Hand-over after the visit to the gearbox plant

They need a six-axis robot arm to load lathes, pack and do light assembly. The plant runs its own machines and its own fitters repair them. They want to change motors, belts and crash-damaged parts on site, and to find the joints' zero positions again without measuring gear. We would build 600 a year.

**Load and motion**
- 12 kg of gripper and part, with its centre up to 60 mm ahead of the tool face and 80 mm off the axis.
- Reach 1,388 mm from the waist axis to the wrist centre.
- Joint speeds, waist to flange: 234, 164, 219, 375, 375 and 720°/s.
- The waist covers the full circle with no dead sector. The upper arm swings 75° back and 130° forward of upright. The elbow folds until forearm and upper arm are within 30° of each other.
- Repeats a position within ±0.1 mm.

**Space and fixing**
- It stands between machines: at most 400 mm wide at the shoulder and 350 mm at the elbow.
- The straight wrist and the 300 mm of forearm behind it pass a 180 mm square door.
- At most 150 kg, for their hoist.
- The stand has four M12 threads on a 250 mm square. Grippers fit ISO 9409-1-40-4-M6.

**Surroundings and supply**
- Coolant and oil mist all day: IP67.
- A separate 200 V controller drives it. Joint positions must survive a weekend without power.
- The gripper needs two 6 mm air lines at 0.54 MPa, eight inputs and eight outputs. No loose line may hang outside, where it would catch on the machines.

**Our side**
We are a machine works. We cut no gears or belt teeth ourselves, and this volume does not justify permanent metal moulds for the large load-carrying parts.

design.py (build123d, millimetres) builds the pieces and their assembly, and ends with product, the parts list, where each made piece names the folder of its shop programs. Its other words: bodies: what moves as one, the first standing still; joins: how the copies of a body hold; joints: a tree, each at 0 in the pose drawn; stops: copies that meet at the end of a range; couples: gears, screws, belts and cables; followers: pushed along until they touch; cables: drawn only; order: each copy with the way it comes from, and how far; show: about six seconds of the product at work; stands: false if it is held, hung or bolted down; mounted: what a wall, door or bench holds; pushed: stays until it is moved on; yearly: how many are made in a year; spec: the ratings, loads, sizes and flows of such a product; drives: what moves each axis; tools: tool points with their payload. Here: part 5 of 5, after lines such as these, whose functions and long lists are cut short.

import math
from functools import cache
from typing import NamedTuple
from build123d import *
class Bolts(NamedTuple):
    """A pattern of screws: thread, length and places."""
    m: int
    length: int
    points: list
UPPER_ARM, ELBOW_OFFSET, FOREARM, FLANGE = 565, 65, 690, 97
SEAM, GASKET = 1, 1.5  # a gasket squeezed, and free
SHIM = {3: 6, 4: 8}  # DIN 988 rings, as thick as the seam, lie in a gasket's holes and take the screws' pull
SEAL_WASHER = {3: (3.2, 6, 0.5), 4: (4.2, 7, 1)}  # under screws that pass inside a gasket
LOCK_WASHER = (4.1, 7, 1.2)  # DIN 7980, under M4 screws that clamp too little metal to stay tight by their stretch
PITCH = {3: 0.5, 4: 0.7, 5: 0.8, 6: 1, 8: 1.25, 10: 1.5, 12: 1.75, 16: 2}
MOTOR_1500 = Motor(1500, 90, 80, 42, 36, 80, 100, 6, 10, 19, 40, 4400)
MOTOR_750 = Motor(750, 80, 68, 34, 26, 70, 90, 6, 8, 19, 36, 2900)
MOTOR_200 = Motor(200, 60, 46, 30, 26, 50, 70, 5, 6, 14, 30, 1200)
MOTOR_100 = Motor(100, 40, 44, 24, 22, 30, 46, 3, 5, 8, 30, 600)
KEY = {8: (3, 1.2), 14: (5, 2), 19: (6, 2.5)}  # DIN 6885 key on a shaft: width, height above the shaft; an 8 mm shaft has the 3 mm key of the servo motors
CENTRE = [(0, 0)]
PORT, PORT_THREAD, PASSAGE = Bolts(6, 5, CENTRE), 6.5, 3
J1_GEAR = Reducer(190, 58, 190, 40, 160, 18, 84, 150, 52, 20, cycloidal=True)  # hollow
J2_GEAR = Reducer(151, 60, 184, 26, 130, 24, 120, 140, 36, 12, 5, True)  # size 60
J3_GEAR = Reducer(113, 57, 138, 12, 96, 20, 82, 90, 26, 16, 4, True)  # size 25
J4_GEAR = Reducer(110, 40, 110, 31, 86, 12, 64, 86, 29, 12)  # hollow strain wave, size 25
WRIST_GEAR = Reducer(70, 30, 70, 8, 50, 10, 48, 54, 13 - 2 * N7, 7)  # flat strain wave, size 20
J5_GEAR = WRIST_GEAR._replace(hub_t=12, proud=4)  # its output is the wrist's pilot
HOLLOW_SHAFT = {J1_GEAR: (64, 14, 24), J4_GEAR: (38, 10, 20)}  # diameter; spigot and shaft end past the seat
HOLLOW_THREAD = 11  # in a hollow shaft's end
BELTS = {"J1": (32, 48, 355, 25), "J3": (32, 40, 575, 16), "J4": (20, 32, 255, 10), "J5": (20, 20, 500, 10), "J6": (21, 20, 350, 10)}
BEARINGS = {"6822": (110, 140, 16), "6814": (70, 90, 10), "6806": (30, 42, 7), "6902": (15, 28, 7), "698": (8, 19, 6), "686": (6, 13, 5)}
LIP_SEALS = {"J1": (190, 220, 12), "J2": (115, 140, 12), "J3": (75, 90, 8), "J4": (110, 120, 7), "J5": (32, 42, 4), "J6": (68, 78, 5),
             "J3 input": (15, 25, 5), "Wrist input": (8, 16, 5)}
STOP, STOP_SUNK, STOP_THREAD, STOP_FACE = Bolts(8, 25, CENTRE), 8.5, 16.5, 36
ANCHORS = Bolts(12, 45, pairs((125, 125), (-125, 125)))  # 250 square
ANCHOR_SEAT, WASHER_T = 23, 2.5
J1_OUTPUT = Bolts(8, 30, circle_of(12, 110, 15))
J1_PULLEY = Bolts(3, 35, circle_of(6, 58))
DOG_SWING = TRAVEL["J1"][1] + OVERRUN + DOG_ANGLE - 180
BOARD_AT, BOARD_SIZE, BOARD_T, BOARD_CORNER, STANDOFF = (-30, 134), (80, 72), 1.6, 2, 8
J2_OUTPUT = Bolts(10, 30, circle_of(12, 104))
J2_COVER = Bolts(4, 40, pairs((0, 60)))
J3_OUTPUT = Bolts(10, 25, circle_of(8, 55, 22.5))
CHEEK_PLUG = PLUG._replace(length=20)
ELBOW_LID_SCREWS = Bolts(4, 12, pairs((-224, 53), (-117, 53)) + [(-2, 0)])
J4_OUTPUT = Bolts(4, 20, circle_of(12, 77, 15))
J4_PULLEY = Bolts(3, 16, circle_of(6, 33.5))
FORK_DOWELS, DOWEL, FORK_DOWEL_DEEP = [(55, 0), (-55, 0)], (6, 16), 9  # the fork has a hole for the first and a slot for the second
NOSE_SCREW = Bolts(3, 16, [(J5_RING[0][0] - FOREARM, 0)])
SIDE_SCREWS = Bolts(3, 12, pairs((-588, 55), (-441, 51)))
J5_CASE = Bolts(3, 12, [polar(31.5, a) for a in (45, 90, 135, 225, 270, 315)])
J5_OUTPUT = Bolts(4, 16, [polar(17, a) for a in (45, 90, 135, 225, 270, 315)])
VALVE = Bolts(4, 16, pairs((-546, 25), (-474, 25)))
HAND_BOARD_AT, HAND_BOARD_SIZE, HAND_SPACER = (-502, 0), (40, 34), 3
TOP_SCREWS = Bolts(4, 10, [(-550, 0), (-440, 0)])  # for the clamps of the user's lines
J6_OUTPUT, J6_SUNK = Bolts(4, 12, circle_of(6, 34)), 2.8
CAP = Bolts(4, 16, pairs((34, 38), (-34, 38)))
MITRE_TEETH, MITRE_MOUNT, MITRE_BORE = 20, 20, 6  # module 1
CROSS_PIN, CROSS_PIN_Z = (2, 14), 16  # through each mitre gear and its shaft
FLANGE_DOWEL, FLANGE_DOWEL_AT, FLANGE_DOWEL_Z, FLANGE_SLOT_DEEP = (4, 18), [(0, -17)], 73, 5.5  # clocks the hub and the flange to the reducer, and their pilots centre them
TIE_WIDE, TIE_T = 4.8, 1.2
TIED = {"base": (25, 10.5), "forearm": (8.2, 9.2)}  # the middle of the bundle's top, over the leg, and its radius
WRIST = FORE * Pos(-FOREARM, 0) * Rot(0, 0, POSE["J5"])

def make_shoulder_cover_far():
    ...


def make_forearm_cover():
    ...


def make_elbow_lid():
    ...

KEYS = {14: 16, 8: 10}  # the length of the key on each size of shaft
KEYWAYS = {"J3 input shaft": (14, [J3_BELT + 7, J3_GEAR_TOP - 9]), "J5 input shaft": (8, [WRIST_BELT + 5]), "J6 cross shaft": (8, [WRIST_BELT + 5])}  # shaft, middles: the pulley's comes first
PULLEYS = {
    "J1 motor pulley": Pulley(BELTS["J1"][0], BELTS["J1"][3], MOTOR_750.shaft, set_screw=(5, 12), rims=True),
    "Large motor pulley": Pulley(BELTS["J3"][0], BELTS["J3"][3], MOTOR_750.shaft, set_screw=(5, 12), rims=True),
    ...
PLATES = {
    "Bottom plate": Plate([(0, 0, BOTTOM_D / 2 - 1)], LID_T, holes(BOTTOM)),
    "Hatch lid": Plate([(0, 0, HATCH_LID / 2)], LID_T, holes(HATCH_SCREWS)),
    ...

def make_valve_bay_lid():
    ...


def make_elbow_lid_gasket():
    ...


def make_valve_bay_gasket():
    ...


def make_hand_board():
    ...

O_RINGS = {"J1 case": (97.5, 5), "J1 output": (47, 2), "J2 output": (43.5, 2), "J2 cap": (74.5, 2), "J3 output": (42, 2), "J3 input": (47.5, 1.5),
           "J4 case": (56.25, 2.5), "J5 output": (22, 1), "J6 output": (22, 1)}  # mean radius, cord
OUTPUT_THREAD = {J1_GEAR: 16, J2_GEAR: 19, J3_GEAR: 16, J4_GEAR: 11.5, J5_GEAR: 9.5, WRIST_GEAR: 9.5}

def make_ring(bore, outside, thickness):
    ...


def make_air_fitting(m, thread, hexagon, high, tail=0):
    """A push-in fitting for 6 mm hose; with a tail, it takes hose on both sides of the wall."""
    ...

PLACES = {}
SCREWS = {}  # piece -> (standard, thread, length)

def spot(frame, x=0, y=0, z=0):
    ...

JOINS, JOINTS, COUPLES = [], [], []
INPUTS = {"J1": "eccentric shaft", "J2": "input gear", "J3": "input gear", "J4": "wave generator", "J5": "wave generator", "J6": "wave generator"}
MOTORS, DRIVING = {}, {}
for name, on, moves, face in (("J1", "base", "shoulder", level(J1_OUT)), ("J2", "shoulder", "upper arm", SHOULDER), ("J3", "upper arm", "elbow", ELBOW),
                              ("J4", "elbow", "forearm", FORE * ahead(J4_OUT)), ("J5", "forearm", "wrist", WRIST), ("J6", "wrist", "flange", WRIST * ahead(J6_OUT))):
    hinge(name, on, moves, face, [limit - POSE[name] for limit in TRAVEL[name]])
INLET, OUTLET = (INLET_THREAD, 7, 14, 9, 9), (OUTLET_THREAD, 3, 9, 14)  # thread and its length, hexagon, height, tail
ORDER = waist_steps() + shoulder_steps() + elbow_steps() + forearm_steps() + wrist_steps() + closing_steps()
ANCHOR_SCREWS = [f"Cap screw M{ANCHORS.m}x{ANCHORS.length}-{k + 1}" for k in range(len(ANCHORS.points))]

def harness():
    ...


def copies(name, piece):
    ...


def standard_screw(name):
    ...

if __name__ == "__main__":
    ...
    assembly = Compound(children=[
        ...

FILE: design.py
        *copies("Forearm cover", make_forearm_cover()),  # Forearm cover
        *copies("Sealing washer M3", make_ring(*SEAL_WASHER[3])),  # Sealing washer M3
        *copies("Shoulder cover far", make_shoulder_cover_far()),  # Shoulder cover far
        *copies("Elbow lid gasket", make_elbow_lid_gasket()),  # Elbow lid gasket
        *copies("Elbow lid", make_elbow_lid()),  # Elbow lid
        *copies("Valve bay gasket", make_valve_bay_gasket()),  # Valve bay gasket
        *copies("Valve bay lid", make_valve_bay_lid()),  # Valve bay lid
        *copies("Air outlet", make_air_fitting(*OUTLET)),  # Air outlet
        *copies("Spacer", make_ring(3.2, 6, HAND_SPACER)),  # Spacer
        *copies("Hand board", make_hand_board()),  # Hand board
        *copies("Anchor washer", make_ring(13, 24, WASHER_T)),  # Anchor washer
        *copies("Anchor lock washer", make_ring(12.2, 21, WASHER_T)),  # Anchor lock washer
        *standard_screw("Set screw M4x6"),  # Set screw M4x6
        *standard_screw("Set screw M5x5"),  # Set screw M5x5
        *standard_screw("Set screw M5x12"),  # Set screw M5x12
        *standard_screw("Set screw M6x5"),  # Set screw M6x5
        *standard_screw("Set screw M8x8"),  # Set screw M8x8
        *standard_screw("Set screw M8x20"),  # Set screw M8x20
        *standard_screw("Set screw M12x12"),  # Set screw M12x12
        *standard_screw("Set screw M16x12"),  # Set screw M16x12
        *standard_screw("Cap screw M3x8"),  # Cap screw M3x8
        *standard_screw("Cap screw M3x10"),  # Cap screw M3x10
        *standard_screw("Cap screw M3x12"),  # Cap screw M3x12
        *standard_screw("Cap screw M3x16"),  # Cap screw M3x16
        *standard_screw("Cap screw M3x35"),  # Cap screw M3x35
        *standard_screw("Cap screw M4x8"),  # Cap screw M4x8
        *standard_screw("Cap screw M4x10"),  # Cap screw M4x10
        *standard_screw("Cap screw M4x12"),  # Cap screw M4x12
        *standard_screw("Cap screw M4x16"),  # Cap screw M4x16
        *standard_screw("Cap screw M4x20"),  # Cap screw M4x20
        *standard_screw("Cap screw M4x40"),  # Cap screw M4x40
        *standard_screw("Cap screw M5x12"),  # Cap screw M5x12
        *standard_screw("Cap screw M5x16"),  # Cap screw M5x16
        *standard_screw("Cap screw M6x14"),  # Cap screw M6x14
        *standard_screw("Cap screw M6x20"),  # Cap screw M6x20
        *standard_screw("Cap screw M6x30"),  # Cap screw M6x30
        *standard_screw("Cap screw M6x45"),  # Cap screw M6x45
        *standard_screw("Cap screw M6x55"),  # Cap screw M6x55
        *standard_screw("Cap screw M8x25"),  # Cap screw M8x25
        *standard_screw("Cap screw M8x30"),  # Cap screw M8x30
        *standard_screw("Cap screw M8x50"),  # Cap screw M8x50
        *standard_screw("Cap screw M10x25"),  # Cap screw M10x25
        *standard_screw("Cap screw M10x30"),  # Cap screw M10x30
        *standard_screw("Cap screw M12x45"),  # Cap screw M12x45
        *standard_screw("Button screw M3x5"),  # Button screw M3x5
        *standard_screw("Button screw M4x10"),  # Button screw M4x10
        *standard_screw("Button screw M4x12"),  # Button screw M4x12
        *standard_screw("Button screw M4x16"),  # Button screw M4x16
    ])


def made(name, material, finish):
    return {name: {"folder": name.lower().replace(" ", "_"), "material": material, "finish": finish}}


def bought(name, what, finish, grams=None, material="alloy steel 42CrMo4", threads=None):
    return {name: {"bought": what, "finish": finish, "material": material, **({"grams": round(grams, 1)} if grams else {}), **({"threads": threads} if threads else {})}}


def tapped_holes(bolts, z0, z1):
    return [{"male": False, "d": bolts.m, "pitch": PITCH[bolts.m], "from": [x, y, z0], "to": [x, y, z1]} for x, y in bolts.points]


# The screws that show outside are plated
BRIGHT = [f"Cap screw M{bolts.m}x{bolts.length}" for bolts in (ANCHORS, J2_COVER, STOP, CAP, SIDE_SCREWS, NOSE_SCREW)] + [f"Button screw M{bolts.m}x{bolts.length}" for bolts in (ELBOW_LID_SCREWS, VALVE, TOP_SCREWS)]
BRIGHT.append(f"Set screw M{CHEEK_PLUG.m}x{CHEEK_PLUG.length}")


def pieces():
    white, out = "#e9e9e7 paint", {}
    for names, material, finish in (
            (["Base"], "cast iron", white),
            (["Shoulder", "Upper arm", "Elbow", "Forearm tube", "Forearm fork", "Wrist housing", "Shoulder cover near", "Shoulder cover far", "Elbow cover"], "aluminium A356", white),
            (["Connector box"], "aluminium A356", "#35322f paint"),
            (["Forearm cover", "Elbow lid"], "ABS", "#e9e9e7 plastic"),
            (["Wrist cap", "Valve bay lid", "Hatch lid"], "aluminium 6061-T6", white),
            (["J2 support", "J3 support", "J5 support", "J2 grease cap", "J3 input housing", "J5 input cover", "J6 input housing", "J1 cable tube", "J4 cable tube", "J2 cable drum", *PULLEYS], "aluminium 6061-T6", "aluminium"),
            ([*KEYWAYS, "J6 input shaft"], "steel C45", "steel"),
            (["J2 sleeve", "J3 sleeve", "J5 sleeve", "Output hub", "Tool flange", "Stop block", "J1 dog"], "steel C45", "nickel"),
            (["Large rim", "Small rim"], "free-cutting steel 11SMnPb30", "zinc steel"),
            (["Bottom plate", "Board bracket", "Saddle", "Harness bracket", *[f"J{k} motor plate" for k in (1, 3, 4, 5, 6)]], "mild steel S235", "zinc steel"),
            ([name for name in PLATES if name.endswith("gasket")], "foam", "#c8c8c6 foam"),
            (["Buffer"], "rubber NBR", "#d9d6cc rubber"),
            (["Saddle liner"], "rubber NBR", "black rubber"),
            (["Encoder board", "Hand board"], "FR4", "green plastic")):
        for name in names:
            out |= made(name, material, finish)
    for size in (MOTOR_1500, MOTOR_750, MOTOR_200, MOTOR_100):
        what = f"AC servo motor 200 V {size.watts} W 3000 rpm (6000 at most), {size.square} flange, with shaft seal, 24 V brake and absolute encoder"
        for part, share, finish in (("stator", 0.55, "black paint"), ("rotor", 0.2, "steel"), ("brake", 0.2, "dark grey paint"), ("encoder", 0.05, "black plastic")):
            end = tapped_holes(Bolts(6, 0, CENTRE), size.shaft_length, size.shaft_length - 15) if (size, part) == (MOTOR_1500, "rotor") else None
            out |= bought(f"Motor {size.watts} W {part}", what, finish, share * size.grams, threads=end)
    for joint, gear, what, grams, bolts, pulley_bolts in (
            ("J1", J1_GEAR, "hollow cycloidal reducer, 101:1, 490 N m, sealed, with angular-contact bearings for 1850 N m of tilt", 12500, J1_OUTPUT, J1_PULLEY),
            ("J2", J2_GEAR, "cycloidal reducer size 60, 161:1, with angular-contact bearings and output seal", 8900, J2_OUTPUT, None),
            ("J3", J3_GEAR, "cycloidal reducer size 25, 126:1, 245 N m (612 peak), with angular-contact bearings and output seal", 3800, J3_OUTPUT, None),
            ("J4", J4_GEAR, "hollow strain wave reducer size 25, 50:1, sealed, with crossed-roller bearing", 2100, J4_OUTPUT, J4_PULLEY),
            ("J5", J5_GEAR, "flat strain wave reducer size 20, 80:1, with crossed-roller bearing and output seal", 650, J5_OUTPUT, None),
            ("J6", WRIST_GEAR, "flat strain wave reducer size 20, 50:1, with crossed-roller bearing", 650, J6_OUTPUT, None)):
        end = gear.length + HOLLOW_SHAFT[gear][2] if pulley_bolts else 0
        share = {"J1": 0.09, "J2": 0.04, "J3": 0.012}.get(joint, 0.15)  # the input's part of the mass
        out |= bought(f"{joint} reducer case", what, "nickel" if pulley_bolts else "blackened steel", 0.48 * grams, threads=tapped_holes(J5_CASE, gear.length, gear.length - 9) if joint == "J5" else None)
        out |= bought(f"{joint} reducer output", what, "steel", (0.52 - share) * grams, threads=tapped_holes(bolts, 0, OUTPUT_THREAD[gear]))
        out |= bought(f"{joint} reducer {INPUTS[joint]}", what, "steel", share * grams, threads=pulley_bolts and tapped_holes(pulley_bolts, end, end - HOLLOW_THREAD))
    for size, (bore, outside, width) in BEARINGS.items():
        for ring in ("inner", "outer"):
            out |= bought(f"Bearing {size} {ring} ring", f"ball bearing {size} 2RS, {bore} x {outside} x {width}, greased for life", "steel", material="bearing steel 100Cr6")
    for joint, (bore, outside, width) in LIP_SEALS.items():
        out |= bought(f"{joint} lip seal", f"rotary shaft seal {bore} x {outside} x {width}", "black rubber", material="rubber NBR")
    for joint, (_, _, length, width) in BELTS.items():
        out |= bought(f"{joint} belt", f"timing belt {width} T5 / {length}", "black rubber", material="rubber CR")
    for radius, cord in O_RINGS.values():
        out[f"O-ring {2 * radius - cord:g}x{cord:g}"] = {"bought": f"ORING {2 * radius - cord:g}x{cord:g}"}
    out |= {name: {"bought": f"{standard} M{m}x{length}", **({"finish": "zinc steel"} if name in BRIGHT else {})} for name, (standard, m, length) in SCREWS.items()}
    out |= {name: {"bought": "ISO2338 {}x{}".format(*size)} for name, size in (("Dowel", DOWEL), ("Flange dowel", FLANGE_DOWEL), ("Cross pin", CROSS_PIN))}
    out |= {"Anchor washer": {"bought": "ISO7089 M12"}, "Stand-off": {"bought": f"STANDOFF M3x{STANDOFF}"}}
    for shaft_d, length in KEYS.items():
        width = KEY[shaft_d][0]
        out |= bought(f"Key {width}x{length}", f"parallel key DIN 6885 A, {width} x {width} x {length}", "steel", material="steel C45")
    out |= bought("Grease nipple", "flush grease nipple DIN 3405 A, M6", "zinc steel", material="free-cutting steel 11SMnPb30",
                  threads=[{"male": True, "d": PORT.m, "pitch": PITCH[PORT.m], "from": [0, 0, 0], "to": [0, 0, -PORT.length]}])
    out |= bought("Anchor lock washer", "spring lock washer DIN 127 for M12", "steel", material="spring steel")
    out |= bought("Lock washer M4", "spring lock washer DIN 7980 for M4, {:g} x {:g} x {:g}".format(*LOCK_WASHER), "zinc steel", material="spring steel")
    out |= bought("Cell", "lithium cell ER6, size AA, 3.6 V 2 Ah", "#7a3fa0 plastic", 17, "stainless steel 304")
    out |= bought("Cell holder", "battery holder for 4 AA cells side by side, with spring clips, four plus leads and a common minus", "black plastic", 16, "PP")
    for m in SHIM:
        out |= bought(f"Shim M{m}", f"shim ring DIN 988, {m} x {SHIM[m]} x {SEAM}", "steel", material="stainless steel 304")
        out |= bought(f"Sealing washer M{m}", "nylon sealing washer {:g} x {:g} x {:g}".format(*SEAL_WASHER[m]), "white plastic", material="PA6")
    for where in (*TIED, "drum"):
        out |= bought(f"Cable tie {where}", f"nylon cable tie {TIE_WIDE} x 200", "black plastic", material="PA6")
    out |= bought("Earth lug", "ring terminal M4 for 1.5 mm2 earth wire", "tin", material="copper")
    out |= bought("Spacer", f"nylon spacer 3.2 x 6 x {HAND_SPACER}", "white plastic", material="PA6")
    out |= bought("Mitre gear", f"mitre bevel gear module 1, {MITRE_TEETH} teeth, hardened, bored and cross-drilled", "blackened steel", 12)
    out |= bought("Machine socket", "circular panel connector, shell 36 with one key, flange gasket, 37 power poles, 250 V 25 A, IP67", "nickel", 70, "zinc")
    out |= bought("Signal socket", "circular panel connector, shell 28 with two keys, flange gasket, 37 signal poles, for the controller's 5 V and 24 V supply, IP67", "nickel", 45, "zinc")
    for name, what, (m, thread, *_) in (("Air inlet", "bulkhead push-in fitting M12 for 6 mm hose, 10 bar", INLET), ("Air outlet", "push-in fitting M5 for 6 mm hose, 10 bar", OUTLET)):
        out |= bought(name, what, "nickel", material="brass C360", threads=[{"male": True, "d": m, "pitch": PITCH[m], "from": [0, 0, 0], "to": [0, 0, -thread]}])
    return out


def bodies():
    out = {"base": []}
    for name, there in PLACES.items():
        for k, (body, _) in enumerate(there):
            out.setdefault(body, []).append(f"{name}-{k + 1}")
    return out


# At the joint, in N m: the lesser of the motor through its gearing and the reducer's own rating. Speeds in degrees a second.
RATINGS = {"J1": (270, 940, 234), "J2": (600, 1500, 164), "J3": (245, 612, 219), "J4": (36, 125, 375), "J5": (24, 51, 375), "J6": (10.5, 36, 720)}

product = {
    "name": "Six-axis industrial robot arm",
    "yearly": 600,
    "pieces": pieces(),
    "bodies": bodies(),
    "joins": JOINS,
    # The ranges are the controller's. J1, J2, J3 and J5 have hard stops with buffers past them; J4 and J6 turn more than once round, and have none
    "joints": JOINTS,
    "stops": [{"joint": "J1 dog", "at": side * DOG_SWING, "between": ["J1 dog-1", "Base-1"]} for side in (-1, 1)],
    "followers": [{"joint": "J1 dog", "between": ["J1 dog-1", "Buffer-1", "Buffer-2"], "pushed": True}],
    "couples": COUPLES,
    "drives": [{"joint": joint, "by": MOTORS[joint][3][:2], "rated": rated, "peak": peak, "speed": speed, "brake": True, **({"with": "J5"} if joint == "J6" else {})} for joint, (rated, peak, speed) in RATINGS.items()],
    "tools": [{"on": "Tool flange-1", "at": list(spot(WRIST, -FLANGE)), "payload_kg": 12}],
    # The controller stands in its own cabinet and is left out. Its rails reach the arm at the machine socket CN1 and the signal socket CN2:
    #   200 V three-phase from six servo stages, at socket CN1: J1 and J3 750 W (4.8 A, 17 A peak), J2 1500 W (7 A, 24 A peak), J4 and J5 200 W (1.5 A, 5.3 A peak), J6 100 W (1.1 A, 3.9 A peak).
    #     Each motor has its own flexing cable of thin-walled ETFE cores, with three phases, earth and a 0.3 mm2 brake pair: 1.5 mm2 for J2, 0.75 mm2 for J1 and J3, 0.3 mm2 for J4 to J6.
    #     All lines that pass a joint are of continuous-flex robot grade, with 0.08 mm strands. In the J2 loop their cores lie in three flat cables, and each encoder's pairs keep their screen.
    #     The controller's breaker and servo stages limit them.
    #     The socket's earth has its own wires to lugs on the base, the connector box and the shoulder; the upper arm, the elbow and the forearm are earthed through their motors' cables.
    #   24 V 2.2 A for the six brakes, from the controller's brake outputs, in the same cables.
    #   5 V 0.9 A and six serial pairs for the encoders, at socket CN2, through the encoder board; its four 3.6 V cells keep the count with the power off, each behind a diode, and all behind a 0.1 A fuse.
    #   24 V 1 A and the hand's eight inputs and outputs, at socket CN2, through the hand cable to the hand board.
    # The stop buttons and the door switch are inputs of the controller, on two channels: they open the contactors of the servo stages and drop the brake outputs.
    # The arm has no fan: the motors' heat leaves through their flanges and the castings.
    "cables": harness(),
    "order": ORDER,
    "show": [{"move": {"J1": -50, "J2": 25, "J3": -10, "J5": 35}, "seconds": 1.1},
             {"move": {"J2": 55, "J3": 5, "J5": -10, "J6": 90}, "seconds": 0.9},
             {"move": {"J2": 10, "J3": -35, "J4": 90, "J5": 20}, "seconds": 1},
             {"move": {"J1": 80, "J4": -90, "J5": -70, "J6": -270}, "seconds": 1.3},
             {"move": {"J2": 50, "J3": 0, "J4": 0, "J5": 0, "J6": -90}, "seconds": 1},
             {"move": {"J1": 0, "J2": 0, "J3": 0, "J4": 0, "J5": 0, "J6": 0}, "seconds": 1.2}],
    # It is bolted to a stand, and works behind a guard: its joints can crush
    "stands": False,
    "mounted": ["Base-1", *ANCHOR_SCREWS],
    "spec": {"grams": 130000, "ip": 67, "volts": 200, "mates": [["Tool flange-1", "PCD 40"], ["Base-1", "holes 250"]]},
}
